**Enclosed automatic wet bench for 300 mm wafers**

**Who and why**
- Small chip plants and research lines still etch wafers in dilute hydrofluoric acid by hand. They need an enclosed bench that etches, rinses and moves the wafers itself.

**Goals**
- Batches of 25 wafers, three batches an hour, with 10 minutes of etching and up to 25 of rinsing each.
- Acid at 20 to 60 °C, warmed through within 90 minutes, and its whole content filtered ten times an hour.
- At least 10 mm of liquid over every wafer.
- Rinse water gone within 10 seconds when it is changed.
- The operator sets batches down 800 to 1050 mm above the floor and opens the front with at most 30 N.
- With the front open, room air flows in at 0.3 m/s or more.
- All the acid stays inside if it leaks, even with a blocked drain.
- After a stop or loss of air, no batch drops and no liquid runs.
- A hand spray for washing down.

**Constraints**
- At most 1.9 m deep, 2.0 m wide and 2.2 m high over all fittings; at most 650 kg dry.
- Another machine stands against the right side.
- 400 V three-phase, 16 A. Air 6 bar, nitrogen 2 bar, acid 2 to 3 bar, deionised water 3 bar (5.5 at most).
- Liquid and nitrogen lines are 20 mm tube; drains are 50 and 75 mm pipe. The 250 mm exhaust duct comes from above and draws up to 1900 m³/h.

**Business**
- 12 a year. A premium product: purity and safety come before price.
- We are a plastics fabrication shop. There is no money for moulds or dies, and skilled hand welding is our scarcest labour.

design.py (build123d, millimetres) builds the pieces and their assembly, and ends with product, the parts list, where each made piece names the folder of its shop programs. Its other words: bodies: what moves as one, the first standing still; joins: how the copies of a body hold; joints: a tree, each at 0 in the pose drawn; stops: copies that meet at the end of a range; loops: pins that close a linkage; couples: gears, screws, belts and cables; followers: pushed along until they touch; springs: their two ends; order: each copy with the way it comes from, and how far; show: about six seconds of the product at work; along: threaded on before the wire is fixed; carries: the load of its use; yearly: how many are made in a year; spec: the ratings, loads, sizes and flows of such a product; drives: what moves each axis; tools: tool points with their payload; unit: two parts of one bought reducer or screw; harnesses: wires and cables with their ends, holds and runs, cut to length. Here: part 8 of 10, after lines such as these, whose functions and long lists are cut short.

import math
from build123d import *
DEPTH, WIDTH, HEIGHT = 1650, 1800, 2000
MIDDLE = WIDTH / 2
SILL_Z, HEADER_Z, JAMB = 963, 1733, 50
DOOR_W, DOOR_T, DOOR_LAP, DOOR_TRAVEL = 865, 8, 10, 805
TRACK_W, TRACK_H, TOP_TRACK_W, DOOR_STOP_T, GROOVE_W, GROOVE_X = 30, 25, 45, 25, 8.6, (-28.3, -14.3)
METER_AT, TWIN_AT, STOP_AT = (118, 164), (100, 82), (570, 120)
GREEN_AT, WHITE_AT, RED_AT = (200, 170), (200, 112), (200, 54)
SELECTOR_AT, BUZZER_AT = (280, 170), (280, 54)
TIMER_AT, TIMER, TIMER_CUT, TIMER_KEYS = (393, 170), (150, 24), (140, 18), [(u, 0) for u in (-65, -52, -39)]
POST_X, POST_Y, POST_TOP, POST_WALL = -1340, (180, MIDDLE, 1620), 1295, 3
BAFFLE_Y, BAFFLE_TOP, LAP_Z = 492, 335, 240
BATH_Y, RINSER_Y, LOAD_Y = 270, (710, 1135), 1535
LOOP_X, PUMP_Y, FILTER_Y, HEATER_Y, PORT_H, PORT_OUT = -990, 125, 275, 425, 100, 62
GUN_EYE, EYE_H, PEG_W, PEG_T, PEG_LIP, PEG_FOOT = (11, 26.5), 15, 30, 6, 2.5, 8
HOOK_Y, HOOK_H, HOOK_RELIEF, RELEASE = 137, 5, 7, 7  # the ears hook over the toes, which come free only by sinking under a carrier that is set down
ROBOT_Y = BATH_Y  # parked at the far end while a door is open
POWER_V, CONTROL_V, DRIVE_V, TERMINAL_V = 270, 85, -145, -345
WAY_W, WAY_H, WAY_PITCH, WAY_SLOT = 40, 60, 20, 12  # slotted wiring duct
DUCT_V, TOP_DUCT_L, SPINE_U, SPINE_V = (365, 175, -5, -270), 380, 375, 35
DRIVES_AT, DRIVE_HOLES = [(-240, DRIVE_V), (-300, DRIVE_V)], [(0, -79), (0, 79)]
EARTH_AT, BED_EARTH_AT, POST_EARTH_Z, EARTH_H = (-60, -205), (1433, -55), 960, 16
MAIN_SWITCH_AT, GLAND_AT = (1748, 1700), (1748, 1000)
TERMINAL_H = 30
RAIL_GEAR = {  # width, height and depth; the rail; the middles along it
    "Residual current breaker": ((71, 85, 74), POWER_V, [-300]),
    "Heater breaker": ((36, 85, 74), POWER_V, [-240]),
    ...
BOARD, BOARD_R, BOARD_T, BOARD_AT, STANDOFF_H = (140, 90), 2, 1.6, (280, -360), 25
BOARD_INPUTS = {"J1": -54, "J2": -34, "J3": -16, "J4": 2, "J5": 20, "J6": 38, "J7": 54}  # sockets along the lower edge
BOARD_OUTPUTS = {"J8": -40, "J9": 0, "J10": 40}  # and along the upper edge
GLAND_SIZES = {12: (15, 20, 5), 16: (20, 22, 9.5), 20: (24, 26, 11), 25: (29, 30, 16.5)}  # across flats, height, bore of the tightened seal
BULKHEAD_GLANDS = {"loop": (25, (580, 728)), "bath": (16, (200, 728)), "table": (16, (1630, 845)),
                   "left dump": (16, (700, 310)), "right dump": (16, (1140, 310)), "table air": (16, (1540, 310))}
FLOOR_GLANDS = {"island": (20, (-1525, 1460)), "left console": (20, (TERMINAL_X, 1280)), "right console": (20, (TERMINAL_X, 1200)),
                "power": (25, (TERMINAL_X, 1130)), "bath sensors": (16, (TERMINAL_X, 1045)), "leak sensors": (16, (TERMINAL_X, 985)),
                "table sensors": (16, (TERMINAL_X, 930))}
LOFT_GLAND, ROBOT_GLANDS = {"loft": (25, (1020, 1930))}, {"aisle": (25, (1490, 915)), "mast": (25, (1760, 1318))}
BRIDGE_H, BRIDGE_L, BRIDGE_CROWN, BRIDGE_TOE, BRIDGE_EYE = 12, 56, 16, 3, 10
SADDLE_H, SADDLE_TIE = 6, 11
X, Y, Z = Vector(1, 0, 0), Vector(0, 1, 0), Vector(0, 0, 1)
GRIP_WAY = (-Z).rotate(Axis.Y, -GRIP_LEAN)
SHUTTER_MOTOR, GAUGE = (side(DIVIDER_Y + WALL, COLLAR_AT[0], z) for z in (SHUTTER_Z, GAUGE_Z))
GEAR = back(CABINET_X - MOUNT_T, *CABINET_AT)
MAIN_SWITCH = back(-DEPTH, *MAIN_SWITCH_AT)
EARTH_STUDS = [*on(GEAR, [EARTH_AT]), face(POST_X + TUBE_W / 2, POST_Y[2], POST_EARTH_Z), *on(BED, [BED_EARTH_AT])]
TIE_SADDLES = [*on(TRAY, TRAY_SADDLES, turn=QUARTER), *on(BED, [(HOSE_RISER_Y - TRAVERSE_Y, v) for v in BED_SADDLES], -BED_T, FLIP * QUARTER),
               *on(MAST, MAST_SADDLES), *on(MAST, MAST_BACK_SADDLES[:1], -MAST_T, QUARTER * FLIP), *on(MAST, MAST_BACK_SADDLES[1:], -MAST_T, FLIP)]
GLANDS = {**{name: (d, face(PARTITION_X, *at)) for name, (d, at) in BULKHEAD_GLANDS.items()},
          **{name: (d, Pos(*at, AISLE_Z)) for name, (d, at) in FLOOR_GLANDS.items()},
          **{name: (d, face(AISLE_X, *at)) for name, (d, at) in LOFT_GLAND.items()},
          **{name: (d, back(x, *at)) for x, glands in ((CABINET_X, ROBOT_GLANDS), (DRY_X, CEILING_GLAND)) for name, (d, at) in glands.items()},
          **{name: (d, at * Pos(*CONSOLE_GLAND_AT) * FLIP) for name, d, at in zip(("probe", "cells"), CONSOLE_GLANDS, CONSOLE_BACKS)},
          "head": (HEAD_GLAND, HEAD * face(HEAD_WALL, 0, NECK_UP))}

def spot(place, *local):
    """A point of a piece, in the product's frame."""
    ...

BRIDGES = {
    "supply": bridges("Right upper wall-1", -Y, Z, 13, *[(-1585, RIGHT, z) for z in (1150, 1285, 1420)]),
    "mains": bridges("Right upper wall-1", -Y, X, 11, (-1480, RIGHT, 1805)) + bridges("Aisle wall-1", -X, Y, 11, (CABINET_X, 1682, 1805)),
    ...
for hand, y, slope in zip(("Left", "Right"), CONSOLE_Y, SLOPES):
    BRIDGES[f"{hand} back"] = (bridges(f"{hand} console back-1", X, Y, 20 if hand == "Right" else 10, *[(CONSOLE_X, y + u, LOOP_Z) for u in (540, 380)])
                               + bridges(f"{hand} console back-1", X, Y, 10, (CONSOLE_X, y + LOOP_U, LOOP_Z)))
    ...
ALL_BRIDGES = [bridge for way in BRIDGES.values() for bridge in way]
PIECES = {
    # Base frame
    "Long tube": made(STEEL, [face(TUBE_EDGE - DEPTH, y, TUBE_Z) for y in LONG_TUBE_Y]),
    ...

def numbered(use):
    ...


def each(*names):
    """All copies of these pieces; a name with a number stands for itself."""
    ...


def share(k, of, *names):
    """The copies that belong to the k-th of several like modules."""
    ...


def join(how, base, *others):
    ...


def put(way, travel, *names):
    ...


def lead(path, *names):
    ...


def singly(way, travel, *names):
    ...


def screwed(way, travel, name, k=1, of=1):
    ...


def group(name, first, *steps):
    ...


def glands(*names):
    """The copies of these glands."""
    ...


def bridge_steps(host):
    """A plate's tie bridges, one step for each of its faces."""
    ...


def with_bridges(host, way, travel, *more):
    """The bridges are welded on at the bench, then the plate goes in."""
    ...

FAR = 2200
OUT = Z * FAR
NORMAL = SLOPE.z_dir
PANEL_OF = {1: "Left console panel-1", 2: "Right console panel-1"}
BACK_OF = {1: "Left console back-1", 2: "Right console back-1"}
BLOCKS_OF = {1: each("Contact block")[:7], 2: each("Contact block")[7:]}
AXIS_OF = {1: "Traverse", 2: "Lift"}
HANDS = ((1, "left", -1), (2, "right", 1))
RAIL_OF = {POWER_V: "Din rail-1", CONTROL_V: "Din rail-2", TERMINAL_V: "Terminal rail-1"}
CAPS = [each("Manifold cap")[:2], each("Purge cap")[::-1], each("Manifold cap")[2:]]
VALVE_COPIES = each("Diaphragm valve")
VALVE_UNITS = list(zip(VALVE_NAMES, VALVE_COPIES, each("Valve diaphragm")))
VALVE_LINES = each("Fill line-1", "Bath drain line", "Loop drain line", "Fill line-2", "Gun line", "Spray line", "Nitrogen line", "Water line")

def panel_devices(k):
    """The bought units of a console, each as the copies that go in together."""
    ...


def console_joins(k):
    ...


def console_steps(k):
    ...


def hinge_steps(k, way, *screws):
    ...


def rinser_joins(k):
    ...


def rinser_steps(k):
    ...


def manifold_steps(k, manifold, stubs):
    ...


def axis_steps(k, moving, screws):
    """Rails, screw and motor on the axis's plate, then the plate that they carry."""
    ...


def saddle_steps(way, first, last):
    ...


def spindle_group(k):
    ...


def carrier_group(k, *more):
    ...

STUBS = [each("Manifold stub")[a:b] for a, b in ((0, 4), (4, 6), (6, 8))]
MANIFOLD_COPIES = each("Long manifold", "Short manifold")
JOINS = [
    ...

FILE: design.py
    *join("weld", "Bulkhead-1", "Rinse drain", "Leak bracket-2"), ["Leak bracket-1", "Left lower wall-1", "weld"],
    *[j for base in ("Access frame-1", "Aisle floor-1") for j in join("weld", base, "Access post")],
    ["Access frame-1", "Partition-1", "weld"], ["Air pad-1", "Right lower wall-1", "weld"], *join("weld", "Console roof-1", "Deck stop"),
    ["Bearer cleat-1", "Wide hatch frame-1", "weld"], ["Bearer cleat-2", "Deck web-1", "weld"],
    *join("weld", "Drip tray-1", "Drip curb", "Bulkhead", "Left lower wall", "Rear lower wall"), *join("weld", "Drip curb-1", "Bulkhead", "Rear lower wall"),
    *join("weld", "Front wall-1", "Jamb", "Sill track", "Console roof"), *join("weld", "Header-1", "Jamb", "Track ledge", "Front roof ledge"),
    *join("weld", "Left lower wall-1", "Wide hatch frame-1", "Pump shelf", "Deck bearer"), ["Side deck ledge-1", "Right lower wall-1", "weld"],
    *join("weld", "Left upper wall-1", "Narrow hatch frame", "Shutter boss", "Plenum cap"), *join("weld", "Right upper wall-1", "Gun peg", "Short roof ledge"),
    *join("weld", "Rear lower wall-1", "Rear upper wall", "Wide hatch frame-2", "Acid hatch frame", "Sump drain", "Rinse drain", "Bay floor", "Aisle floor", "Duct floor"),
    *join("weld", "Rear upper wall-1", "Cabinet frame", "Plenum divider", "Plenum cap", "Rear roof ledge"), *join("weld", "Cabinet door-1", "Door rib"),
    *[[rib, each("Door rib")[k - 1], "weld"] for k, rib in enumerate(each("Door rib"))],
    *join("weld", "Aisle floor-1", "Aisle wall", "Plenum divider", "Duct side"), *join("weld", "Duct floor-1", "Duct side"),
    *join("weld", "Plenum cap-1", "Exhaust collar", "Aisle wall", "Plenum divider"), ["Plenum divider-1", "Aisle wall-1", "weld"],
    *join("weld", "Deck web-1", "Deck bearer", "Right console back"), *join("weld", "Ceiling-1", "Ceiling rib", "Screen rib"),
    *join("weld", "Air screen-1", "Screen rib"), *join("weld", "Aisle wall-1", "Aisle vent"),
    *join("weld", "Link conduit-1", "Inner cheek"), *join("weld", "Console conduit-1", "Right console back", "Bulkhead"),
    *console_joins(1), *console_joins(2), *rinser_joins(1), *rinser_joins(2),
    *join("weld", "Bath floor-1", "Bath side", "Bath end", "Diffuser bar", "Loop stub-1"),
    *join("weld", "Diffuser-1", "Diffuser bar", "Bath side", "Bath end", "Bath guide"),
    *[j for end in each("Bath end") for j in join("weld", end, "Bath side")],
    *join("weld", "Overflow floor-1", "Bath side", "Bath end", "Overflow side", "Overflow front", "Overflow rear", "Loop stub-2"),
    *join("weld", "Overflow front-1", "Overflow side"), *join("weld", "Overflow rear-1", "Overflow side"),
    *join("weld", "Bath top frame-1", "Lid bearing"), *join("weld", "Bath lid-1", "Lid lug"), *[[f"Pin plug-{k}", f"Lid lug-{k}", "weld"] for k in (1, 2)],
    *join("weld", "Pump-1", "Suction pipe", "Link pipe-1", "Loop drain line"), *join("weld", "Filter housing-1", "Link pipe"),
    *join("weld", "Inline heater-1", "Link pipe-2", "Heater pipe", "Loop stub-4"),
    *join("weld", "Loop tee-1", "Return pipe", "Loop stub-3", "Bath drain line"), *join("weld", "Loop tee-2", "Return pipe", "Loop stub-4", "Heater pipe"),
    *[j for k, pipe in enumerate(MANIFOLD_COPIES, 1) for j in join("weld", pipe, *STUBS[k - 1], *CAPS[k - 1], f"Inlet pipe-{k}")],
    *[j for k in (1, 2) for end in share(k, 2, "Carrier end") for j in join("weld", end, *share(k, 2, "Carrier comb"))],
    *join("weld", "Load table-1", "Table lug", "Nest guide"), ["Cylinder bracket-1", "Load deck-1", "weld"],
    *[[f"Tie bridge-{k}", host, "weld"] for k, (host, _, _) in enumerate(ALL_BRIDGES, 1)],
    # Compression ends and clamp hubs
    *[[pipe, valve, "clamp"] for pipes in (VALVE_LINES, each("Acid pipe", "Manifold stub")) for pipe, valve in zip(pipes, VALVE_COPIES)],
    *[[pipe, union, "clamp"] for pipe, union in zip(each("Acid pipe", "Inlet pipe"), each("Wall union"))],
    ["Gun line-1", "Deck elbow-1", "clamp"], ["Fill line-1", "Flow sensor-1", "clamp"], ["Shutter shaft-1", "Shutter actuator hub-1", "clamp"],
    *join("clamp", "Feed jacket-1", "Diaphragm valve-1", "Wall union-1"),
    *join("clamp", "Tank union-1", "Loop stub-1", "Loop stub-3"), *join("clamp", "Tank union-2", "Loop stub-2", "Suction pipe"), ["Heater pipe-1", "Flow sensor-2", "clamp"],
    *[j for k, name in AXIS_OF.items() for j in join("clamp", f"Bellows coupling-{k}", f"{name} screw", f"{name} motor shaft")],
    # Rail-mounted gear, duct lids and the grommet
    *[j for piece, (_, v, _) in RAIL_GEAR.items() for j in join("snap", RAIL_OF[v], piece)],
    *[[lid, duct, "snap"] for lid, duct in zip(each("Top duct lid", "Duct lid", "Aisle duct lid"), each("Top duct", "Wiring duct", "Side duct", "Aisle duct"))],
    *join("snap", "Bay duct-1", "Bay duct lid"),
    ["Neck grommet-1", "Neck tube-1", "snap"],
    # Pins, bushes, bearings and seals
    *[[f"Free support bearing-{k}", f"{name} screw-1", "press"] for k, name in AXIS_OF.items()],
    *[[f"Bearing circlip-{k}", f"{name} screw-1", "snap"] for k, name in AXIS_OF.items()],
    *join("press", "Head housing-1", "Arm bush"), *join("press", "Lid shaft-1", "Lid pin"),
    *join("press", "Narrow hatch frame-1", *each("Hatch insert")[:4]),  # the inserts are melted in, and hold by knurls and grooves
    *join("press", "Wide hatch frame-1", *each("Hatch insert")[4:10]), *join("press", "Wide hatch frame-2", *each("Hatch insert")[10:16]),
    *join("press", "Acid hatch frame-1", *each("Hatch insert")[16:]),
    *[[f"Door tag-{k}", f"Sliding door-{k}", "glue"] for k in (1, 2)],
    *join("press", "Traverse bed-1", *share(1, 2, "Rail dowel")), *join("press", "Mast-1", *share(2, 2, "Rail dowel")),
    *[j for k in (1, 2) for j in join("press", f"Arm shaft-{k}", *share(k, 2, "Arm pin"))],
    ["Filter cartridge-1", "Filter housing-1", "press"],  # pushed in by hand, on its own two O-rings
    ["Gun pin-1", "Gun cap-1", "press"], ["Service port cap-1", "Front wall-1", "snap"], ["Cabinet gasket-1", "Cabinet frame-1", "press"],
    *[[f"Dump seal-{k}", f"Dump flap-{k}", "snap"] for k in (1, 2)],  # stretched over the dovetail's inner lip
    # What lifts out
    *[["Front bath deck-1", seat, "rests"] for seat in ("Console roof-1", "Deck bearer-1")],
    *[["Rear bath deck-1", seat, "rests"] for seat in ("Rear deck ledge-1", "Rear bearer-1")],
    *[["Front deck-1", seat, "rests"] for seat in ("Console roof-1", "Deck bearer-1", "Deck web-1")],
    *[["Rear deck-1", seat, "rests"] for seat in ("Rear deck ledge-1", "Rear bearer-1", "Deck web-1")],
    *[["Rinser deck-1", seat, "rests"] for seat in each("Deck bearer", "Rear bearer")],
    *join("rests", "Carrier comb-1", "Wafer"), *join("rests", "Carrier comb-2", "Wafer"), *join("rests", "Load table-1", *share(2, 2, "Carrier end")),
    ["Gun body-1", "Gun peg-1", "rests"],
]

BODIES = {
    "cabinet": [],
    "left door": share(1, 2, "Sliding door", "Door tag", "Door strike", "Door strike screw", "Bow handle", "Handle screw"),
    "right door": share(2, 2, "Sliding door", "Door tag", "Door strike", "Door strike screw", "Bow handle", "Handle screw"),
    "cabinet door": each("Cabinet door", "Door rib", "Latch housing", "Interlock magnet", "Magnet screw", "Door leaf screw") + share(3, 3, "Hinge moving leaf"),
    "main switch": each("Main switch knob"),
    "cabinet latch": each("Latch spindle", "Latch tongue", "Latch screw"),
    "mast": each("Mast", "Traverse carriage", "Traverse nut", "Mast screw", "Mast housing screw", "Lift rail", "Lift rail screw", "Lift motor",
                 "Lift chain", "Chain arm", "Chain arm screw", "Traverse chain end", "Chain end screw", "Chain bracket", "Chain bracket screw")
    + share(1, 2, "Carriage riser", "Nut housing", "Nut flange screw") + each("Tie saddle")[7:] + each("Saddle screw")[7:]
    + share(2, 2, "Fixed support", "Free support", "Support screw", "Motor plate", "Motor plate screw", "Motor screw", "Axis buffer", "Buffer screw",
            "Buffer block", "Limit sensor", "Sensor screw", "Chain screw", "Rail dowel"),
    "head": each("Lift slide", "Lift carriage", "Lift nut", "Slide screw", "Slide housing screw", "Neck tube", "Neck flange", "Neck screw", "Head housing",
                 "Head gasket", "Cover spacer", "Head cover", "Head cover screw", "Arm bush", "Grip cylinder", "Grip cylinder screw", "Grip elbow", "Neck grommet",
                 "Chain tab", "Tab screw", "Tab end screw", "Lift chain end")
    + share(2, 2, "Carriage riser", "Nut housing", "Nut flange screw") + glands("head"),
    "carrier": share(1, 2, "Carrier end", "Carrier comb") + each("Wafer"),
    "table": each("Load table", "Table lug", "Nest guide", "Table cylinder rod", "Rod nut") + share(2, 2, "Carrier end", "Carrier comb"),
    "lid": each("Bath lid", "Lid lug", "Lid shaft", "Lid pin", "Pin plug", "Lid actuator shaft"),
    "shutter": each("Shutter shaft", "Shutter blade", "Shutter screw", "Shutter actuator hub"),
    "fan": each("Fan wheel"),
    "pump": each("Pump impeller"),
    **{name: [diaphragm] for name, _, diaphragm in VALVE_UNITS},
    "gun lever": each("Gun lever"),
    "gun poppet": each("Gun poppet", "Gun seal"),
}
for k, hand in ((1, "left"), (2, "right")):
    head, knob = share(k, 2, "Emergency stop head", "Selector knob")
    BODIES[f"{hand} stop button"], BODIES[f"{hand} selector"] = [head], [knob]
    BODIES[f"{hand} console"] = [PANEL_OF[k], *[copy for unit in panel_devices(k) for copy in unit if copy not in (head, knob)], *BLOCKS_OF[k],
                                 *share(k, 2, "Console stay", "Meter clip", "Timer clip", "Catch strike", "Strike screw", "Hinge leaf screw"),
                                 *share(k, 3, "Hinge moving leaf"), *[copy for step in bridge_steps(PANEL_OF[k]) for copy in step["put"]]]
    BODIES[f"{hand} bolt"] = share(k, 2, "Door lock bolt")
    BODIES[f"{hand} arm"] = share(k, 2, "Arm shaft", "Arm lever", "Arm collar", "Arm pin", "Chuck arm", "Chuck arm washer", "Chuck arm screw")
    BODIES[f"{hand} grip"] = share(k, 2, "Grip cylinder rod", "Grip pin")
    BODIES[f"{hand} dump"] = share(k, 2, "Dump cylinder rod", "Dump flap", "Dump seal")
    BODIES[f"{AXIS_OF[k].lower()} screw"] = (each(f"{AXIS_OF[k]} screw", f"{AXIS_OF[k]} motor shaft")
                                             + share(k, 2, "Bellows coupling", "Tab washer", "Lock nut", "Fixed support bearing", "Free support bearing", "Bearing circlip"))

ORDER = [
    # Base frame
    {"put": ["Long tube-2"]}, put(X, 50, "Tube cap-4"), put(-X, 50, "Tube cap-5"),
    put(Z, 200, "Cross tube"), put(Z, 200, "Long tube-1", "Long tube-3"), *singly(-Z, 100, "Foot plate", "Jack pad"),
    put(Z, 200, *share(1, 2, "Corner plate")), put(Z, 200, *share(2, 2, "Corner plate")), *singly(Z, 300, "Robot post", "Post bar"),
    put(Z, 50, *each("Tube cap")[:3]),
    *[step for k, foot in enumerate(each("Levelling foot"), 1) for step in (group(f"foot {k}", [foot], put(Z, 60, f"Foot nut-{k}")), put(-Z, 100, f"@foot {k}"))],
    # Sump and lower shell
    group("sump", ["Sump floor"], put(-Z, 100, "Sump wedge", "Front sump bearer", "Rear sump bearer")), put(Z, FAR, "@sump"),
    *singly(Z, FAR, "Bulkhead", "Bay floor", "Leak bracket-2", "Sump baffle", "Pump shelf"), put(Z, FAR, "Post sleeve", "Post collar"),
    put(-X, 700, "Sump drain", "Rinse drain"),
    put(-Y, 100, "Left lower wall"), put(-Y, 60, *share(1, 4, "Skirt screw")), put(Z, FAR, "Wide hatch frame-1"),
    group("drip tray", ["Drip tray"], put(Z, 50, "Drip curb")), *singly(Z, FAR, "@drip tray", "Leak bracket-1"),
    *with_bridges("Right lower wall-1", Y, 100, put(-Y, 30, "Air pad")), put(Y, 60, *share(2, 4, "Skirt screw")),
    put(X, 100, "Front wall"), put(X, 60, *share(3, 4, "Skirt screw")),
    *[group(f"seat {k}", [f"Console seat-{k}"], put(NORMAL, 20, f"Console seal-{k}")) for k in (1, 2)],
    *singly(Z, FAR, "Console floor", "Outer cheek", "Inner cheek"), lead([Y * 150, OUT], "Link conduit"),
    *[put(Y * s, 30, *share(k, 2, name)) for k, _, s in HANDS for name in ("Stay boss", "Console catch", "Catch screw")],
    *singly(Z, FAR, "@seat 1", "@seat 2"),
    *[step for k, name in ((1, "probe"), (2, "cells")) for step in with_bridges(BACK_OF[k], Z, FAR, put(-X, 30, *glands(name)))],
    *singly(Z, FAR, "Console roof", "Deck stop", "Sill track"), put(-X, FAR, "Console conduit"),
    # Tanks and plumbing
    *bridge_steps("Bulkhead-1"), *bridge_steps("Left lower wall-1"),
    put(-X, 60, "Pilot valve island", "Leak sensor-2", "Bay duct"), lead([Z * 40, Y * 30, OUT], "Leak sensor-1", "Bleed fitting-3"),
    lead([Z * 40, -X * 200, OUT], "Leak sensor-3"),
    put(-Y, 60, "Air service unit"), put(-Y, 100, "Air unit screw"),
    *[lead([-X * 120, OUT], valve, diaphragm) for _, valve, diaphragm in VALVE_UNITS], lead([X * 260, OUT], *glands(*BULKHEAD_GLANDS)),
    put(-X, 110, "Bulkhead screw", "Bay duct screw"), put(X, 30, "Dosing orifice", "Gas check valve", "Water orifice"),
    lead([X * 230, OUT], "Bath drain line"),
    put(Z, FAR, "Pump", "Pump impeller"), put(Z, FAR, "Filter housing"), put(Z, FAR, "Inline heater", "Heater element"),
    group("filter", ["Filter bowl"], {**put(-Z, 300, "Filter cartridge"), "turn": {"at": [LOOP_X, FILTER_Y, BAFFLE_TOP], "axis": [0, 0, 1], "angle": 90}}),
    put(Z, 60, "Shelf screw"), lead([X * 230, OUT], "Loop drain line"), put(Z, 15, "Link pipe"), *singly(Z, FAR, "Filter seal", "@filter", "Filter ring", "Bleed fitting-1"),
    group("return", ["Heater pipe"], *singly(-Z, 200, "Flow sensor-2", "Loop tee-2", "Return pipe"), put(-X, 50, "Loop stub-4"), put(X, 50, "Loop tee-1"),
          put(Z, 50, "Loop stub-3")),
    *singly(Z, FAR, "@return", "Front tank rail"), *with_bridges("Rear tank rail-1", Z, FAR), *singly(Z, FAR, "Suction pipe", "Tank union"),
    group("overflow floor", ["Overflow floor"], put(-Z, 50, "Loop stub-2")),
    group("bath", ["Bath floor"], put(-Z, 50, "Loop stub-1"),
          *singly(Z, 500, "Diffuser bar", "Diffuser", "Bath guide", "Bath side", "Bath end",
                  "@overflow floor", "Overflow side", "Overflow front", "Overflow rear")),
    put(Z, FAR, "@bath"), *screwed(Z, 60, "Tank", 1, 3), *rinser_steps(1), *rinser_steps(2), lead([X * 30, OUT], "Gun line"),
    put(-X, 100, "Acid pipe"), put(-X, 600, "Feed jacket"), *[step for k in (3, 2, 1) for step in manifold_steps(k, MANIFOLD_COPIES[k - 1], STUBS[k - 1])],
    put(Y, 40, "Purge valve"), put(-Y, 40, "Nitrogen switch"), *singly(Z, FAR, "Deck web", "Rear deck ledge", "Side deck ledge", "Bearer cleat"),
    *[step for host in each("Deck bearer", "Rear bearer", "Duct floor") for step in with_bridges(host, Z, FAR)], put(Z, FAR, "Duct side"),
    put(Z, 60, "Bearer screw"), put(-X, 50, "Bleed fitting-2"), lead([X * 20, OUT], "Fill line"), lead([Y * 40, OUT], "Flow sensor-1"),
    *with_bridges("Aisle floor-1", Z, FAR), put(Z, 100, *glands(*FLOOR_GLANDS), *each("Air union")[:-1], "Aisle duct"), put(Z, 100, "Aisle duct screw"),
    group("rear wall", ["Rear lower wall"], put(X, 50, "Wide hatch frame-2", "Acid hatch frame")), put(-X, 200, "@rear wall"),
    put(-X, 100, *share(4, 4, "Skirt screw"), "Wall union", "Air inlet"),
    # Robot axes
    spindle_group(1), spindle_group(2), *singly(X, 100, "Bed shim", "Traverse bed"), *screwed(X, 60, "Bed"),
    *saddle_steps(-X, 6, 7), *singly(Z, 200, "Chain tray", "Tray screw"), *saddle_steps(Z, 1, 5), put(X, 40, "Earth stud-2", "Earth stud-3"),
    put(Z, 200, "Traverse chain", "Traverse chain end"), put(Z, 30, *share(1, 2, "Chain screw")),
    *axis_steps(1, "Mast", ("Mast screw", "Mast housing screw")), put(Z, 300, "Chain arm"), put(X, 60, "Chain arm screw"), put(Z, 200, "Chain end screw"),
    *saddle_steps(X, 8, 11), *saddle_steps(-X, 12, 14), put(Z, 300, "Chain bracket"), put(-X, 100, "Chain bracket screw"),
    put(X, 200, "Lift chain", "Lift chain end"), put(X, 30, *share(2, 2, "Chain screw")),
    *axis_steps(2, "Lift slide", ("Slide screw", "Slide housing screw")), put(X, 60, "Chain tab"), put(X, 60, "Tab screw", "Tab end screw"),
    # Decks, lid and load table
    group("lid", ["Bath top frame"], *singly(Z, 100, "Lid bearing", "Bath lid", "Lid lug"), put(-X, 800, "Lid shaft"), *singly(Z, 60, "Lid pin", "Pin plug")),
    group("partition", ["Partition"], *singly(-X, 50, "Access frame", "Access post")),
    put(Z, FAR, "@partition"), put(Z, 100, "Rear bath deck", "Rear deck", "Rinser deck"), lead([X * 30, OUT], "@lid"),
    *singly(Z, 300, "Front bath deck", "Front deck", "Top frame screw", "Level sensor", "Temperature probe"),
    group("table", ["Load table"], put(-Z, 100, "Table lug"), put(Z, 50, "Nest guide")),
    group("table drive", ["Table cylinder", "Table cylinder rod"], put(X, 40, "Rod nut")),
    group("load station", ["Load deck"], *bridge_steps("Load deck-1"), put(-Z, 100, "Cylinder bracket", "Presence sensor"), put(Z, 200, "@table", "Deck elbow"),
          put(-Y, 20, "Table guide-1"), put(Y, 20, "Table guide-2"), put(Z, 60, "Guide screw"), put(-X, 600, "@table drive"),
          put(-Z, 40, "Table elbow", "Air fitting-5")),
    put(Z, FAR, "@load station"), put(Z, 60, "Deck screw"),
    # Upper shell and exhaust
    lead([-X * 40, Z * 20, -Y * 300], "Lid actuator", "Lid actuator shaft"), *screwed(X, 40, "Actuator"), put(-X, 40, *each("Air fitting")[5:]),
    *with_bridges("Aisle wall-1", Z, FAR, put(-X, 60, "Aisle vent")), *with_bridges("Plenum divider-1", Z, FAR),
    lead([X * 130, OUT], *glands("loft"), "Purge vent"), put(-X, 40, *glands(*ROBOT_GLANDS, "ceiling")),
    group("left wall", ["Left upper wall"], put(Y, 50, "Shutter boss", "Ceiling ledge-1")), put(-Y, 100, "@left wall"), put(Z, FAR, "Narrow hatch frame"),
    group("right wall", ["Right upper wall"], put(-Y, 80, "Gun peg", "Ceiling ledge-2"), *bridge_steps("Right upper wall-1")), put(Y, 100, "@right wall"),
    *singly(X, 100, "Door stop", "Jamb", "Header"), put(-X, 30, "Track ledge"),
    put(Y, 800, "Shutter shaft"), put(Z, FAR, "Shutter blade"), put(X, 40, "Shutter screw"),
    put(Y, 100, "Shutter actuator", "Shutter actuator hub"), put(Y, 100, "Exhaust sensor"), put(Y, 80, "Divider screw"),
    group("cabinet wall", ["Rear upper wall"], put(X, 50, "Cabinet frame")), put(-X, 100, "@cabinet wall"), *singly(Z, 300, "Plenum cap", "Exhaust collar"),
    # Robot head
    group("neck", ["Neck tube"], put(-X, 50, "Neck flange-1"), put(X, 50, "Neck flange-2"), put(Y, 30, "Neck grommet")),
    lead([X * 5, Y * 10 - Z * 25, X * 200, OUT], "@neck"), lead([X * 25, -Y * 80, OUT], *share(1, 2, "Neck screw")),
    lead([X * 50, Y * 10, X * 150, OUT], "Left access panel"), lead([X * 200, OUT], "Middle access panel", "Right access panel"),
    put(X, 40, "Access screw"),
    group("head", ["Head housing"], put(X, 25, "Arm bush-1", "Arm bush-3"), put(-X, 25, "Arm bush-2", "Arm bush-4"), put(Z, 150, "Arm lever", "Arm collar"),
          put(X, 200, "Arm shaft"), put(Y, 45, *share(1, 2, "Arm pin")), put(-Y, 45, *share(2, 2, "Arm pin")),
          *[put(Z, 100, *share(k, 2, "Grip cylinder", "Grip cylinder rod")) for k in (1, 2)], put(X, 48, "Grip cylinder screw", "Grip pin"),
          lead([X * 20, Z * 100], "Grip elbow", *glands("head"))),
    put(X, 50, "@head"), lead([-X * 40, -Y * 80, OUT], *share(2, 2, "Neck screw")),
    carrier_group(2), put(Z, 40, "@carrier 2"), carrier_group(1, put(Z, 400, "Wafer"), *[lead([-Z * RELEASE, Y * 50 * s], f"Chuck arm-{k}") for k, _, s in HANDS]),
    lead([X * 300, OUT], "@carrier 1"),
    *screwed(Y, 50, "Chuck arm", 1, 2), *screwed(-Y, 50, "Chuck arm", 2, 2),
    # Spray gun
    group("poppet", ["Gun poppet"], put(X, 40, "Gun seal")),
    group("gun", ["Gun body"], *singly(-X, 100, "@poppet", "Gun spring", "Gun cap"), put(X, 50, "Gun rose"), put(-Z, 150, "Gun lever"), put(Y, 50, "Gun pin")),

    lead([Z * (PEG_LIP + 0.2), -Y * 60], "@gun"), put(GRIP_WAY, 30, "Hose nipple-1"), put(X, 30, "Hose nipple-2"), put(-Y, 100, "Coiled hose"),
    # Doors and ceiling
    *[step for k in (2, 1) for step in (group(f"door {k}", [f"Sliding door-{k}"], put(Z, 30, f"Door tag-{k}"),
                                              *singly(Y * (3 - 2 * k), 30, *share(k, 2, "Door strike", "Door strike screw")),
                                              put(X, 60, f"Bow handle-{k}"), put(-X, 40, *share(k, 2, "Handle screw"))),
                                        {**lead([Z * 15, -X * 100, OUT], f"@door {k}"),
                                         "turn": {"at": [GROOVE_X[k - 1] - DOOR_T / 2, MIDDLE, SILL_Z - DOOR_LAP], "axis": [0, -1, 0], "angle": 1}})],
    group("screen", ["Air screen"], put(Z, 100, "Screen rib")),
    group("ceiling", ["Ceiling"], put(Z, 300, "Ceiling rib"), *bridge_steps("Ceiling-1"), put(-Z, 100, "@screen"),
          put(-Z, 100, "Top track"), put(Z, 60, "Track screw"), put(Z, 300, "Lamp pane"),
          put(Z, 300, "Fan filter unit", "Fan wheel"), *[put(Z, 300, *share(k, 2, "Door lock", "Door lock bolt")) for k in (1, 2)],
          put(Z, 300, "Loft screw"), put(X, 100, "Lamp"), put(X, 60, "Lamp screw")),
    put(Z, 400, "@ceiling"), put(Z, 60, "Ceiling screw"),
    # Electrics and covers
    group("switchgear", ["Mounting plate"],
          put(-X, 200, "Board standoff", "Earth stud-1"), put(-X, 200, *RAIL_OF.values(), "Top duct", "Wiring duct", "Side duct", "Servo drive", "Heater relay"),
          put(-X, 200, "Gear screw", "Drive screw"), put(-X, 200, *RAIL_GEAR, "Sensor board"), put(-X, 200, "Board screw")),
    *singly(-X, 400, "@switchgear", "Mounting screw", "Supply gland", "Air union-6"), put(-X, 100, "Main switch plate", "Main switch knob"),
    *[lead([X * 30, OUT], name) for name in ("Main switch block", "Cabinet interlock", "Interlock screw")],
    put(-X, 400, "Top duct lid", "Duct lid"), put(Z, 20, "Aisle duct lid"),
    *[lead([-X * 25, Y * (sum(POST_Y[1:]) / 2 - at.position.Y), -X * FAR], lid) for lid, at in zip(each("Bay duct lid"), PIECES["Bay duct lid"][1])],
    *[lead([Z * 30, Y * (RINSER_Y[1] + 100 - ROBOT_Y), X * FAR], name) for name in ("Head gasket", "Cover spacer", "Head cover", "Head cover screw")],
    group("rear door", ["Cabinet door"], *singly(X, 80, *each("Door rib"), "Interlock magnet", "Magnet screw")),
    *singly(-X, 100, "Cabinet gasket", "@rear door"), *hinge_steps(3, -X, "Door wall screw", "Door leaf screw"), put(-X, 100, "Latch housing", "Latch spindle"),
    *[lead([X * 30, OUT], name) for name in ("Latch tongue", "Latch screw")],
    *singly(Z, 100, "Roof ledge", "Front roof ledge", "Rear roof ledge", "Short roof ledge", "Roof", "Roof screw"),
    *console_steps(1), *console_steps(2), put(X, 60, "Service port cap"),
    put(-Y, 60, *each("Hatch insert")[:10]), put(-X, 60, *each("Hatch insert")[10:]),
    *singly(-Y, 60, "Wide gasket-1", "Wide hatch-1", "Narrow gasket", "Narrow hatch"), put(-Y, 60, *each("Hatch screw")[:10]),
    *singly(-X, 100, "Wide gasket-2", "Wide hatch-2", "Acid gasket", "Acid hatch"), put(-X, 100, *each("Hatch screw")[10:]),
]


# ---- Wiring and air lines
#
# Supply: 400 V, three phases, neutral and earth, 16 A, by the supply gland to the main switch and a 30 mA C16 breaker.
#   L1, B16: contactor 1 and the solid state relay to the heater, 230 V 13 A (Loop).
#   L2, C6:  contactor 2 to the two servo drives, 230 V 5 A; each motor takes 2.8 A (Aisle, Mast), the lift's brake 24 V 0.3 A.
#   L3, C6:  the fan, 230 V 0.8 A (Loft).
#   L3, C6:  the 24 V 20 A supply, which gives 11 A through the fuse module:
#     +24V_P, 6 A: pump, 4.2 A (Loop)             +24V_V, 2 A: air valves, 0.9 A (Island)      +24V_L, 2 A: lamp, 1.3 A (Loft)
#     +24V_C, 3 A: PLC, relays, coils, door bolts +24V_D, 2 A: drives' logic and brake         +24V_S, 2 A: sensors, consoles, shutter
# The stop buttons (Consoles) and the cabinet's interlock (Cabinet) lie in series in both channels of safety relay 1, which drops
# both contactors, the pump, the pilot valves and the air dump valve: every cylinder is vented, and the liquid valves and dump flaps spring shut.
# The door bolts' safety outputs (Loft) feed safety relay 2, which the PLC starts. Unless both doors are bolted it takes the drives' torque (the lift's brake closes)
# and the island's guarded zone, +24V_GUARDED: table, lid, grips, acid and spray valves. Table and lid have 5/3 valves that vent both sides
# at rest, so they stop where they are and yield to a hand; the open lid stands upright on its actuator's friction.
# The heater's contactor also needs the exhaust sensor's first contact (Exhaust), the flow sensor's contact behind the heater, at 5 L/min (Loop),
# the temperature limiter and the sensor board's relay: liquid over the pump's intake, the acid tray dry, and the rinse sump not flooded.
# Without nitrogen pressure (Bay sensors) the PLC shuts the bubbler valves and reports that the cabinet's purge is lost.
# The exhaust sensor's second contact enables the fan, so that it can't blow fumes into the room.
# The PLC reads the limit, grip and lid switches (Mast, Aisle), and through the board the Bath, Bay and Table sensors;
# it works the drives and the valve island over the bus. Air at 6 bar goes from the island to each valve and cylinder (Air, Lid air, Mast).
#
# Terminals are written pin:net. Nets in capitals carry a load's current, the others are signals.

PLUG_L = {"ferrule": 5, "ring": 11, "pluggable": 10, "RJ45": 22, "D-sub": 34, "M12": 40, "M17": 52}
PHASE_AMPS = {"L1": 13, "L2": 5, "L3": 2.3}
CORE_COLOURS = ("white", "brown", "green", "yellow", "grey", "pink", "blue", "red", "black", "violet")  # DIN 47100
SENSOR_COLOURS, MAINS_COLOURS = ("brown", "blue", "black", "white"), ("brown", "blue", "green-yellow")
MOTOR_COLOURS = ("brown", "black", "grey", "green-yellow", "red", "white")
FORK_PITCH, BRANCH_LEAD, ABOVE, BELOW = 100, 40, 1, -1
MAINS_LANE, SUPPLY_LANE, CONTROL_LANE = 18, 30, 45  # heights of the bundles in the cabinet's ducts
OFF_KEY_STEP = 10  # the twin button's break contact has its terminals behind those of the make contact


class Node:
    """An end or a hold of a harness: its entry, where the free length starts, and the way that the cable has there."""

    def __init__(self, kind, name, at, way, entry, plug=0):
        self.kind, self.name, self.way, self.entry = kind, name, Vector(way), entry
        self.at = Vector(at) + self.way * plug


def xyz(point):
    return [round(value, 3) for value in Vector(point)]


def end(name, copy, by, at, out, row=None, **more):
    entry = {"on": copy, "by": by, "at": xyz(at), "out": xyz(out), **({"row": xyz(row)} if row else {}), **more}
    return Node("ends", name, at, out, entry, PLUG_L.get(by.split()[0], 0))


def strip(name, at, along):
    return Node("ends", name, at, along, {"by": "strip", "at": xyz(at), "along": xyz(along)})


def hold(name, at, along, **by):
    return Node("holds", name, at, along, {**by, "at": xyz(at), "along": xyz(along)})


def fork(at, along):
    return hold("fork " + " ".join(str(round(value)) for value in Vector(at)), at, along)


def gland(name):
    d, place = GLANDS[name]
    return hold(f"{name} gland", spot(place, 0, 0, GLAND_SIZES[d][1] / 2), Plane(place).z_dir, by=glands(name)[0])


def ties(way):
    numbers = [k for k, bridge in enumerate(ALL_BRIDGES, 1) if any(bridge is own for own in BRIDGES[way])]
    return [hold(f"tie {k}", seat.origin + seat.z_dir * (BRIDGE_H + bundle / 2), seat.x_dir, tie=f"Tie bridge-{k}")
            for k, (_, seat, bundle) in zip(numbers, BRIDGES[way])]


def saddle(k, bundle):
    place = TIE_SADDLES[k - 1]
    return hold(f"saddle {k}", spot(place, SADDLE_TIE, 0, SADDLE_H + bundle / 2), Plane(place).x_dir, tie=f"Tie saddle-{k}")


def cut_length(start, points, stop):
    """The length of a cable that takes the corners of its way in easy bends."""
    span = stop.at - start.at
    if not points:
        points = [node.at + node.way * math.copysign(span.length / 3, node.way.dot(span) * s) for node, s in ((start, 1), (stop, -1))]
    line = [start.at, *points, stop.at]
    for reach in (30, 12, 5):
        steps = [(a, b, (b - a) * min(0.25, reach / (b - a).length)) for a, b in zip(line, line[1:])]
        line = [line[0], *[p for a, b, step in steps for p in (a + step, b - step)][1:-1], line[-1]]
    return math.ceil(sum((b - a).length for a, b in zip(line, line[1:])))


def run(*way, length=None, **how):
    """A run through ends, holds and points; it hangs free between its holds unless it is dressed or lies in a duct or chain."""
    via, start, points = [way[0].name], way[0], []
    for item in way[1:]:
        if isinstance(item, Node):
            via += [cut_length(start, points, item) if length is None else length, *map(xyz, points), item.name]
            start, points = item, []
        else:
            points.append(Vector(item))
    return {"via": via, **how}, [item for item in way if isinstance(item, Node)]


def dressed(*way):
    return run(*way, length=0, dressed=True)


def tied(*way):
    return run(*way, cover="ties")


def ducted(duct, *way):
    return run(*way, length=0, **{"in": duct})


def trunk(duct, middle, along, across, stops, wires=False):
    """A bundle along a duct, and a branch out through a slot to each stop. The branches sweep toward its middle, from where wires go on."""
    def parting(stop):
        offset, lead_in = round((stop.at - middle).dot(along)), BRANCH_LEAD if wires else abs((stop.at - middle).dot(across))
        free = [place for place in range(-WIDTH, 1 if wires else WIDTH, FORK_PITCH) if abs(place - offset) >= lead_in]
        return min(free, key=lambda place: (abs(place - offset) + abs(place), abs(place - offset)))

    places = sorted(map(parting, stops))
    forks = {place: fork(middle + along * place, along) for place in places[1:len(places) - (not wires)]}
    ways = [(forks[min(forks, key=lambda place: abs(place - parting(stop)))], stop.at - across * (stop.at - middle).dot(across), stop) for stop in stops]
    runs = [dressed(*way) if wires else ducted(duct, *way) for way in ways]
    return list(forks.values()), runs + [ducted(duct, *forks.values())] * (len(forks) > 1)


def poles(terminals):
    return [item.split(":") for item in terminals.split()]


def current(net, amps):
    return 0 if net == "PE" else 0.02 if net.islower() else PHASE_AMPS.get(net[:2], amps)


def cable(start, stop, kind, d, amps, terminals, colours=SENSOR_COLOURS, first=1):
    """At the start its cores lie on one terminal after another, from the first."""
    cores = [[net, str(k + first), pin, colours[k % len(colours)], current(net, amps)] for k, (pin, net) in enumerate(poles(terminals))]
    return {"kind": kind, "d": d, "from": start, "to": stop, "cores": cores}


def hose(start, stop, kind="PU hose 4x2.5", d=4):
    return {"kind": kind, "d": d, "from": start.name, "to": stop.name}


def harness(name, runs, cables=(), wires=(), after=each("Interlock screw")[0]):
    nodes = {kind: {node.name: node.entry for _, stops in runs for node in stops if node.kind == kind} for kind in ("ends", "holds")}
    return {"name": name, "after": after, **nodes, "runs": [entry for entry, _ in runs], "cables": list(cables), "wires": list(wires)}


def switch_cable(kind, d, *signals, supply="+24V_S"):
    return kind, d, 0.03, f"1:{supply} 3:0V " + " ".join(f"{pin}:{net}" for pin, net in zip("42", signals))


def reed_cable(signal, supply="+24V_S", kind="2x0.14 chain cable"):
    return kind, 3, 0.02, f"1:{supply} 4:{signal}"


def console_devices(k):
    """Each device of a console: its place on the slope, and its terminals."""
    own = {1: {"meter": (METER_AT, "1:+24V_S 2:0V 3:heat_run 4:heat_pulse"),
               "on key": (TWIN_AT, "13:+24V_S 14:bench_on"), "off key": (TWIN_AT, "21:+24V_S 22:bench_off")},
           2: {"meter": (METER_AT, "1:+24V_S 2:0V 3:ohms_1 4:ohms_2")}}[k]
    return {"red": (RED_AT, f"21:+24V_S 22:halt_{k} X1:halt_lamp_{k} X2:0V"), "buzzer": (BUZZER_AT, f"X1:buzzer_{k} X2:0V"),
            "white": (WHITE_AT, f"13:+24V_S 14:reset_{k} X1:reset_lamp_{k} X2:0V"), "green": (GREEN_AT, f"13:+24V_S 14:start_{k} X1:start_lamp_{k} X2:0V"),
            "selector": (SELECTOR_AT, f"13:+24V_S 14:auto_{k}"), "timer": (TIMER_AT, f"1:+24V_S 2:0V 3:timer_run_{k} 4:timer_end_{k}"),
            "stop": (STOP_AT, f"11:stop_a{k - 1} 12:stop_a{k} 21:stop_b{k - 1} 22:stop_b{k}"), **own}


def console_cable(k):
    nets = dict.fromkeys(net for _, terminals in console_devices(k).values() for _, net in poles(terminals))
    return "20x0.25 screened cable", 10, 0.3, " ".join(f"{pin}:{net}" for pin, net in enumerate(nets, 1)), CORE_COLOURS


def lock_cable(k):
    return ("8x0.25 cable", 6, 0.35, f"1:+24V_S 2:guard_a{k - 1} 3:0V 4:guard_a{k} 5:bolted_{k} 6:guard_b{k - 1} 7:guard_b{k} 8:BOLT_{k}", CORE_COLOURS)


def motor_cables(axis, kind, d, brake=""):
    return [cable(f"{axis} drive power", f"{axis} motor", kind, d, 2.8, f"1:U_{axis.upper()} 2:V_{axis.upper()} 3:W_{axis.upper()} 4:PE {brake}", MOTOR_COLOURS),
            cable(f"{axis} drive encoder", f"{axis} encoder", "4x0.25 screened twisted pair chain cable", 6, 0.15,
                  f"1:+5V_{axis.upper()} 2:GND_{axis.upper()} 3:{axis}_data_p 4:{axis}_data_n", CORE_COLOURS)]


BAY_LEAK_CABLE, NITROGEN_CABLE = switch_cable("3x0.25 PFA cable", 4.3, "dry_3"), reed_cable("nitrogen_good", kind="2x0.14 cable")
# The cables that end on rail terminals: their block, then kind, diameter, amps and the terminals at the far end.
FIELD = {
    "lift top": ("Terminal strip-1", *switch_cable("3x0.14 chain cable", 3.5, "lift_top")),
    "lift bottom": ("Terminal strip-2", *switch_cable("3x0.14 chain cable", 3.5, "lift_bottom")),
    "left grip": ("Terminal strip-3", *reed_cable("gripped_1")),
    "right grip": ("Terminal strip-4", *reed_cable("gripped_2")),
    "left limit": ("Terminal strip-5", *switch_cable("3x0.14 cable", 3.5, "traverse_left")),
    "right limit": ("Terminal strip-6", *switch_cable("3x0.14 cable", 3.5, "traverse_right")),
    "lid": ("Terminal strip-7", *switch_cable("4x0.14 cable", 4, "lid_open", "lid_shut")),
    "interlock": ("Terminal strip-8", "4x0.25 cable", 4.7, 0.05, "11:stop_a2 12:stop_a3 21:stop_b2 22:stop_b3"),
    "island": ("Terminal strip-9", "4x0.5 cable", 5.5, 0.7, "1:+24V_S 3:0V 4:+24V_VALVES 2:+24V_GUARDED"),
    "air dump": ("Terminal strip-10", "5x0.25 cable", 5, 0.15, "1:+24V_S 2:+24V_VALVES 3:0V 4:air_good 5:air_dumped", CORE_COLOURS),
    "flow": ("Terminal strip-11", *switch_cable("3x0.25 screened PFA cable", 4.7, "acid_flow")),
    "limit probe": ("Terminal strip-12", "3x0.25 screened PFA cable", 4.5, 0, "1:limit_a 2:limit_b 3:limit_c", ("white", "red", "red")),
    "loop flow": ("Terminal strip-13", "4x0.25 screened PFA cable", 4.7, 0.2, "1:+24V_S 3:0V 5:HEAT_DRAW 2:HEAT_FLOW"),  # its analogue output, 4, is not used
    "bay": ("Terminal strip-14", *BAY_LEAK_CABLE[:3], f"{BAY_LEAK_CABLE[3]} {NITROGEN_CABLE[3]}"),  # two cables share its five terminals
    "left console": ("Console terminals-1", *console_cable(1)),
    "right console": ("Console terminals-2", *console_cable(2)),
    "heater": ("Power terminals-1", "3x2.5 FEP cable", 9, 13, "L:L_HEATER N:N_HEAT_K PE:PE", MAINS_COLOURS),
    "pump": ("Power terminals-2", "3x1.5 FEP cable", 7, 4.2, "1:+24V_PUMP 2:0V 3:pump_run"),
    "fan": ("Fan terminals-1", "3x1.5 cable", 7, 0.8, "L:L_FAN N:N_FAN PE:PE", MAINS_COLOURS),
    "left lock": ("Lock terminals-1", *lock_cable(1)),
    "right lock": ("Lock terminals-2", *lock_cable(2)),
    "lamp": ("Upper terminals-1", "2x0.75 cable", 5.5, 1.3, "1:+24V_L 2:0V"),
    "fan control": ("Upper terminals-2", "4x0.25 screened cable", 5, 0.02, "1:fan_speed 2:0V 3:fan_good 4:fan_enable"),
    "shutter": ("Upper terminals-3", "3x0.25 cable", 4.3, 0.1, "2:+24V_S 1:0V 3:shutter_set"),
    "exhaust": ("Upper terminals-4", "5x0.25 cable", 5, 0.2, "1:+24V_S 2:exhaust_draw 3:ENABLE 4:HEAT_DRAW 5:fan_enable", CORE_COLOURS),
}
# The cables that plug into the sensor board
WET = {
    "level": ("J1", *switch_cable("4x0.25 PFA cable", 4.7, "in_level", "in_brim", supply="+24V_F")),
    "acid leak": ("J2", *switch_cable("3x0.25 PFA cable", 4.3, "in_dry_1", supply="+24V_F")),
    "water leak": ("J3", *switch_cable("3x0.25 PFA cable", 4.3, "in_dry_2", supply="+24V_F")),
    "front nest": ("J4", *switch_cable("3x0.25 PFA cable", 4.3, "in_nest_1", supply="+24V_F")),
    "rear nest": ("J5", *switch_cable("3x0.25 PFA cable", 4.3, "in_nest_2", supply="+24V_F")),
    "table out": ("J6", *reed_cable("in_table_out", "+24V_F", "2x0.14 cable")),
    "table in": ("J7", *reed_cable("in_table_in", "+24V_F", "2x0.14 cable")),
}
BOARD_TERMINALS = {"J8": "1:+24V_S 2:0V", "J9": "1:level 2:brim 3:dry_1 4:dry_2 5:nest_1 6:nest_2 7:table_out 8:table_in", "J10": "1:HEAT_COOL 2:HEAT_COIL"}


def gear_end(name, copy, edge, height=TERMINAL_H, u=None, pitch=3.5):
    """A row of terminals on the upper or lower edge of a unit on the mounting plate."""
    piece, number = copy.rsplit("-", 1)
    middle = (GEAR.inverse() * PIECES[piece][1][int(number) - 1]).position
    half = RAIL_GEAR[piece][0][1] / 2 if piece in RAIL_GEAR else {"Servo drive": 73, "Heater relay": 30}[piece]
    return end(name, each(piece)[int(number) - 1], "ferrule", spot(GEAR, middle.X if u is None else u, middle.Y + edge * half, height), Z * edge, -Y, pitch=pitch)


def field_side(name):
    return ABOVE if RAIL_GEAR[FIELD[name][0].rsplit("-", 1)[0]][1] == POWER_V else BELOW


def terminal(name, inner=False):
    """Where a field cable lands, or the other side of the same block."""
    return gear_end(f"{name} terminals", FIELD[name][0], field_side(name) * (-1 if inner else 1), pitch=6 if name in ("heater", "pump", "fan") else 3.5)


def board_end(ref):
    u, edge = (BOARD_INPUTS[ref], BELOW) if ref in BOARD_INPUTS else (BOARD_OUTPUTS[ref], ABOVE)
    at = spot(GEAR, BOARD_AT[0] + u, BOARD_AT[1] + edge * BOARD[1] / 2, STANDOFF_H + BOARD_T + 4)
    entry = {"board": "Sensor board-1", "ref": ref, "out": xyz(Z * edge), "keyed": "coding pins", "fitted_in_place": True}
    return Node("ends", ref, at, Z * edge, entry, PLUG_L["pluggable"])


def field(*names):
    return [cable(f"{name} terminals", name, *FIELD[name][1:]) if name in FIELD else cable(WET[name][0], name, *WET[name][1:]) for name in names]


def drive_socket(k, name, by, height, edge=BELOW, **more):
    return end(name, f"Servo drive-{k}", by, spot(GEAR, DRIVES_AT[k - 1][0], DRIVE_V + edge * 73, height), Z * edge, -Y, **more)


def earth_ring(k, out):
    return end(f"earth stud {k}", f"Earth stud-{k}", "ring M5", spot(EARTH_STUDS[k - 1], 0, 0, EARTH_H), out, Plane(EARTH_STUDS[k - 1]).z_dir)


def connect(rows, size, bars=None):
    """Wires for rows of (end, amps, terminals). A net goes from row to row; one that has bars is fed anew from these, but for a light load close by."""
    last, taken, wires = {}, {}, []
    for node, amps, terminals in rows:
        for pin, net in poles(terminals):
            looped = net in last and amps < 0.5 and 0 < (last[net][0].at - node.at).length < 2 * WAY_W and last[net][0].way == node.way
            if bars and net in bars and not looped:
                count = taken[net] = taken.get(net, -1) + 1
                last[net] = bars[net][count % len(bars[net])], count // len(bars[net]) + 1
            if net in last:
                wires.append([net, f"{last[net][0].name}.{last[net][1]}", f"{node.name}.{pin}", size(net, amps), current(net, amps)])
            last[net] = node, pin
    return wires


def cabled(wires):
    """Cables and single wires: four or more signals between the same two units share a jacket."""
    routes = {}
    for wire in wires:
        routes.setdefault(tuple(stop.split(".")[0] for stop in wire[1:3]), []).append(wire)
    cables = [{"kind": "8x0.14 cable", "d": 5, "from": start, "to": stop,
               "cores": [[net, a.split(".")[1], b.split(".")[1], colour, amps] for (net, a, b, _, amps), colour in zip(same, CORE_COLOURS)]}
              for (start, stop), same in routes.items() if len(same) >= 4]
    return cables, [wire for same in routes.values() if len(same) < 4 for wire in same]


def mains_wire(net, amps):
    colour = "green-yellow" if net == "PE" else "blue" if net[0] == "N" else "black"
    return f"{4 if amps > 10 or net.endswith('RCD') else 1.5} mm2 {colour} 600 V"


def control_wire(net, amps):
    return f"{4 if amps > 8 else 1.5 if amps > 2 else 0.75} mm2 {'violet' if net.islower() else 'white' if net == '0V' else 'red'}"


def panel_runs(stops, spine, lane):
    """The bundles in the cabinet's ducts, joined through the side duct at the left (spine -1) or the right."""
    runs, ribs = [], []
    for duct, v in zip(each("Top duct", "Wiring duct"), DUCT_V):
        middle = spot(GEAR, spine * (SPINE_U - BRANCH_LEAD), v, lane)
        own = [stop for stop in stops if 0 < (middle - stop.at).dot(stop.way) < 125]
        if own:
            forks, branches = trunk(duct, middle, -Y * spine, Z, own, wires=True)
            runs += branches
            ribs.append((duct, forks[-1], spot(GEAR, spine * SPINE_U, v, lane)))
    upright_duct = each("Side duct")[spine > 0]
    joints = [fork(corner + Z * BRANCH_LEAD, Z) for _, _, corner in ribs[1:-1]]
    runs += [ducted(duct if (corner - last.at).length > (corner - joint.at).length + WAY_W else upright_duct, last, corner, joint)
             for (duct, last, corner), joint in zip(ribs, [joints[0], *joints, joints[-1]])]
    return ribs[0][1], runs + [ducted(upright_duct, *joints)] * (len(joints) > 1)


def inner_rows(names):
    return [(terminal(name, inner=True), FIELD[name][3], " ".join(f"{k}:{net}" for k, (_, net) in enumerate(poles(FIELD[name][4]), 1))) for name in names]


def mains_harness():
    def through(name, copy, amps, above, below, **more):
        return [(gear_end(f"{name} {word}", copy, edge, **more), amps, terminals) for word, edge, terminals in (("in", ABOVE, above), ("out", BELOW, below))]

    line, load = (end(f"main switch {word}", "Main switch block-1", "ferrule", spot(MAIN_SWITCH, 0, 28 * edge, -43), Z * edge, Y, pitch=11)
                  for word, edge in (("in", BELOW), ("out", ABOVE)))
    bars = {"PE": [gear_end(f"earth bar {k}", "Earth terminals-1", ABOVE, u=u, pitch=6) for k, u in enumerate((-140, -120, -100), 1)]}
    rows = [(load, 13, "2:L1_SW 4:L2_SW 6:L3_SW 8:N_SW"),
            *through("RCD", "Residual current breaker-1", 13, "1:L1_SW 3:L2_SW 5:L3_SW 7:N_SW", "2:L1_RCD 4:L2_RCD 6:L3_RCD 8:N_RCD", pitch=18),
            *through("heater breaker", "Heater breaker-1", 13, "1:L1_RCD 3:N_RCD", "2:L_HEAT 4:N_HEAT", pitch=18),
            *through("drive breaker", "Branch breaker-1", 5, "1:L2_RCD 3:N_RCD", "2:L_DRIVE 4:N_DRIVE", pitch=18),
            *through("fan breaker", "Branch breaker-2", 2.3, "1:L3_RCD 3:N_RCD", "2:L_FAN 4:N_FAN", pitch=18),
            *through("supply breaker", "Branch breaker-3", 1.5, "1:L3_RCD 3:N_RCD", "2:L_PSU 4:N_PSU", pitch=18),
            *through("heater contactor", "Contactor-1", 13, "1:L_HEAT 3:N_HEAT", "2:L_HEAT_K 4:N_HEAT_K", u=-80, pitch=9),
            *through("drive contactor", "Contactor-2", 5, "1:L_DRIVE 3:N_DRIVE", "2:L_DRIVE_K 4:N_DRIVE_K", u=-20, pitch=9),
            (gear_end("power supply", "Power supply-1", BELOW, u=60, pitch=8), 1.5, "L:L_PSU N:N_PSU PE:PE"),
            *[(gear_end(f"drive {k}", f"Servo drive-{k}", ABOVE, 22, pitch=7.5), 2.5 * k, "L:L_DRIVE_K N:N_DRIVE_K PE:PE") for k in (2, 1)],
            (gear_end("heater relay", "Heater relay-1", ABOVE, 40, pitch=28), 13, "1:L_HEAT_K 2:L_HEATER"),
            (earth_ring(1, -Z), 13, "1:PE"), *inner_rows(["heater", "fan"])]
    entry, runs = panel_runs([node for node, _, _ in rows[1:]] + bars["PE"], -1, MAINS_LANE)
    (low, middle, high), (side_tie, back_tie) = ties("supply"), ties("mains")
    outside = Node("ends", "building", (-DEPTH - 45, *GLAND_AT), X, {"by": "open", "at": [-DEPTH - 45, *GLAND_AT], "out": xyz(X)})
    jacket, split = strip("supply", high.at + Z * 50, Z), fork(high.at + Z * 100, Z)
    runs += [run(outside, hold("supply gland", (-DEPTH - 7, *GLAND_AT), X, by="Supply gland-1"), (low.at.X, *GLAND_AT), low, middle, high, jacket),
             dressed(jacket, split, split.at + Z * 25, line.at - Z * 60, line),
             dressed(split, split.at + Z * 25, split.at + (45, 0, 80), (split.at.X + 45, side_tie.at.Y, side_tie.at.Z), side_tie),
             dressed(load, (load.at.X, load.at.Y, side_tie.at.Z), side_tie.at - X * 40, side_tie, (back_tie.at.X, side_tie.at.Y, side_tie.at.Z), back_tie, entry)]
    colours, cores = ("brown", "black", "grey", "blue", "green-yellow"), "1:L1 3:L2 5:L3 7:N 9:PE"
    tails = [[net, f"supply.{pin}", "earth bar 3.3" if net == "PE" else f"{line.name}.{pin}", f"2.5 mm2 {colour} 600 V", current(net, 13)]
             for (pin, net), colour in zip(poles(cores), colours)]
    return harness("Mains", runs, [cable("building", "supply", "5x2.5 rubber cable", 13.3, 13, cores, colours)], tails + connect(rows, mains_wire, bars))


def control_harnesses():
    """The 24 V supply takes the lower tier of each unit's terminals, and the signals the upper."""
    def unit(name, copy, edge, u, amps, terminals):
        return gear_end(name, copy, edge, CONTROL_LANE, u, 3), amps, terminals

    def numbered(letter, nets):
        return " ".join(f"{letter}{k}:{net}" for k, net in enumerate(nets.split()))

    def console_io(k, copy, u, inputs, outputs):
        return [unit(f"inputs {k}", copy, ABOVE, u, 0.1, "M:0V " + numbered("I", f"start_{k} reset_{k} halt_{k} auto_{k} timer_end_{k} {inputs}")),
                unit(f"outputs {k}", copy, BELOW, u, 0.15,
                     "L:+24V_C M:0V " + numbered("Q", f"start_lamp_{k} reset_lamp_{k} halt_lamp_{k} buzzer_{k} timer_run_{k} {outputs}"))]

    bars = {net: [gear_end(name, f"Distribution block-{k}", edge, CONTROL_LANE, pitch=3) for name, edge in own]
            for net, k, own in (("+24V_C", 1, [("control bar", ABOVE)]), ("+24V_S", 1, [("sensor bar", BELOW)]),
                                ("0V", 2, [("upper return bar", ABOVE), ("lower return bar", BELOW)]))}
    rows = [(gear_end("power supply", "Power supply-1", BELOW, CONTROL_LANE, 100, 8), 10, "P:+24V M1:0V M2:0V"),  # one minus terminal for each return bar
            (gear_end("fuses in", "Fuse module-1", ABOVE, CONTROL_LANE), 10, "IN:+24V"),
            (gear_end("fuses out", "Fuse module-1", BELOW, CONTROL_LANE, pitch=9), 1.8, "1:+24V_P 2:+24V_V 3:+24V_L 4:+24V_C 5:+24V_D 6:+24V_S"),
            unit("PLC inputs", "Controller-1", ABOVE, -280, 0.3, "L:+24V_C M:0V " + numbered(
                "I", "traverse_left traverse_right lift_top lift_bottom gripped_1 gripped_2 lid_open lid_shut air_good fan_good bolted_1 bolted_2 enabled guarded")),
            unit("PLC outputs", "Controller-1", BELOW, -220, 0.7, "L:+24V_C M:0V " + numbered("Q", "BOLT_1 BOLT_2 pump_run rearm_0 guard_start")),
            *console_io(1, "Digital module-1", -160, "bench_on bench_off air_dumped dry_3 nitrogen_good", "heat_run"),
            *console_io(2, "Digital module-2", -100, " ".join(net for _, net in poles(BOARD_TERMINALS["J9"])), ""),
            unit("analogue inputs", "Analogue module-1", ABOVE, -40, 0.1, "L:+24V_C M:0V " + numbered("I", "acid_flow exhaust_draw ohms_1 ohms_2")),
            unit("analogue outputs", "Analogue module-1", BELOW, -40, 0, numbered("Q", "shutter_set fan_speed")),
            unit("stop relay inputs", "Safety relay-1", ABOVE, 0, 0.1, "A1:+24V_C A2:0V S11:stop_a0 S12:stop_a3 S21:stop_b0 S22:stop_b3 S34:rearm_2"),
            unit("stop relay contacts", "Safety relay-1", BELOW, 0, 0.7, "23:+24V_V 24:+24V_VALVES 33:+24V_C 34:ENABLE Y32:enabled"),
            (gear_end("stop relay pump contact", "Safety relay-1", BELOW, SUPPLY_LANE, pitch=5), 4.2, "13:+24V_P 14:+24V_PUMP"),
            unit("guard relay inputs", "Safety relay-2", ABOVE, 40, 0.1, "A1:+24V_C A2:0V S11:guard_a0 S12:guard_a2 S21:guard_b0 S22:guard_b2 S34:guard_start"),
            unit("guard relay contacts", "Safety relay-2", BELOW, 40, 0.4, "13:+24V_C 14:torque_a 23:+24V_C 24:torque_b 33:+24V_VALVES 34:+24V_GUARDED Y32:guarded"),
            unit("drive coil", "Contactor-2", BELOW, 0, 0.2, "A1:ENABLE A2:0V 21:rearm_0 22:rearm_1"),
            unit("limiter contact", "Temperature limiter-1", ABOVE, 80, 0.2, "A1:+24V_C A2:0V 11:HEAT_FLOW 14:HEAT_COOL"),
            unit("limiter probe", "Temperature limiter-1", BELOW, 80, 0, "1:limit_a 2:limit_b 3:limit_c"),
            *[(board_end(ref), 0.3, terminals) for ref, terminals in BOARD_TERMINALS.items()],
            unit("heater coil", "Contactor-1", BELOW, -60, 0.2, "A1:HEAT_COIL A2:0V 21:rearm_1 22:rearm_2"),
            unit("heater relay", "Heater relay-1", BELOW, None, 0.02, "3:heat_pulse 4:0V"),
            *[unit(f"drive {k}", f"Servo drive-{k}", ABOVE, None, 0.8, "1:+24V_D 2:0V 3:torque_a 4:torque_b") for k in (1, 2)],
            *inner_rows([name for name in FIELD if name not in ("heater", "fan")])]

    def lowered(node):
        if "board" in node.entry:
            return node
        return end(node.name, node.entry["on"], "ferrule", Vector(node.entry["at"]) + X * (CONTROL_LANE - SUPPLY_LANE), node.way, -Y, pitch=node.entry["pitch"])

    def tier(supply):
        kept = [(node, amps, " ".join(f"{pin}:{net}" for pin, net in poles(terminals) if net.startswith(("+24V", "0V")) == supply)) for node, amps, terminals in rows]
        return [(lowered(node) if supply else node, amps, terminals) for node, amps, terminals in kept if terminals]

    def laid(name, own, lane, feeds):
        _, runs = panel_runs([node for node, _, _ in own] + sum(feeds.values(), []), 1, lane)
        return harness(name, runs, *cabled(connect(own, control_wire, feeds)), after="Board screw-1")

    return [laid("Control supply", tier(True), SUPPLY_LANE, {net: [*map(lowered, nodes)] for net, nodes in bars.items()}),
            laid("Control signals", tier(False), CONTROL_LANE, {})]


def bus_cable(start, stop):
    return {"kind": "Cat6", "d": 5.5, "from": start.name, "to": stop.name}


def bus_harness(k):
    port = end(f"PLC port {k}", "Controller-1", "RJ45", spot(GEAR, DRIVES_AT[k - 1][0], CONTROL_V - 25, 70), -Z, -Y)
    socket = drive_socket(k, "drive bus", "RJ45", 100, ABOVE)
    return harness(f"{AXIS_OF[k]} bus", [run(port, socket)], [bus_cable(port, socket)], after="Duct lid-1")


def exhaust_harness():
    low, middle, high = ties("exhaust")
    sensor = end("exhaust", "Exhaust sensor-1", "lead", spot(GAUGE, 0, 40, -16), Z)
    actuator = end("shutter", "Shutter actuator-1", "lead", spot(SHUTTER_MOTOR, 33, -50, -16), X)
    top = high.at.Z + 60
    runs = [dressed(sensor, sensor.at + Z * 40, (low.at.X, low.at.Y, sensor.at.Z + 40), low, middle, high),
            dressed(actuator, (middle.at.X, middle.at.Y, actuator.at.Z), middle),
            *[dressed(high, (high.at.X, high.at.Y, top + lift), (stop.at.X, stop.at.Y, top + lift), stop) for stop, lift in ((terminal("exhaust"), 0), (terminal("shutter"), 8))]]
    return harness("Exhaust", runs, field("exhaust", "shutter"))
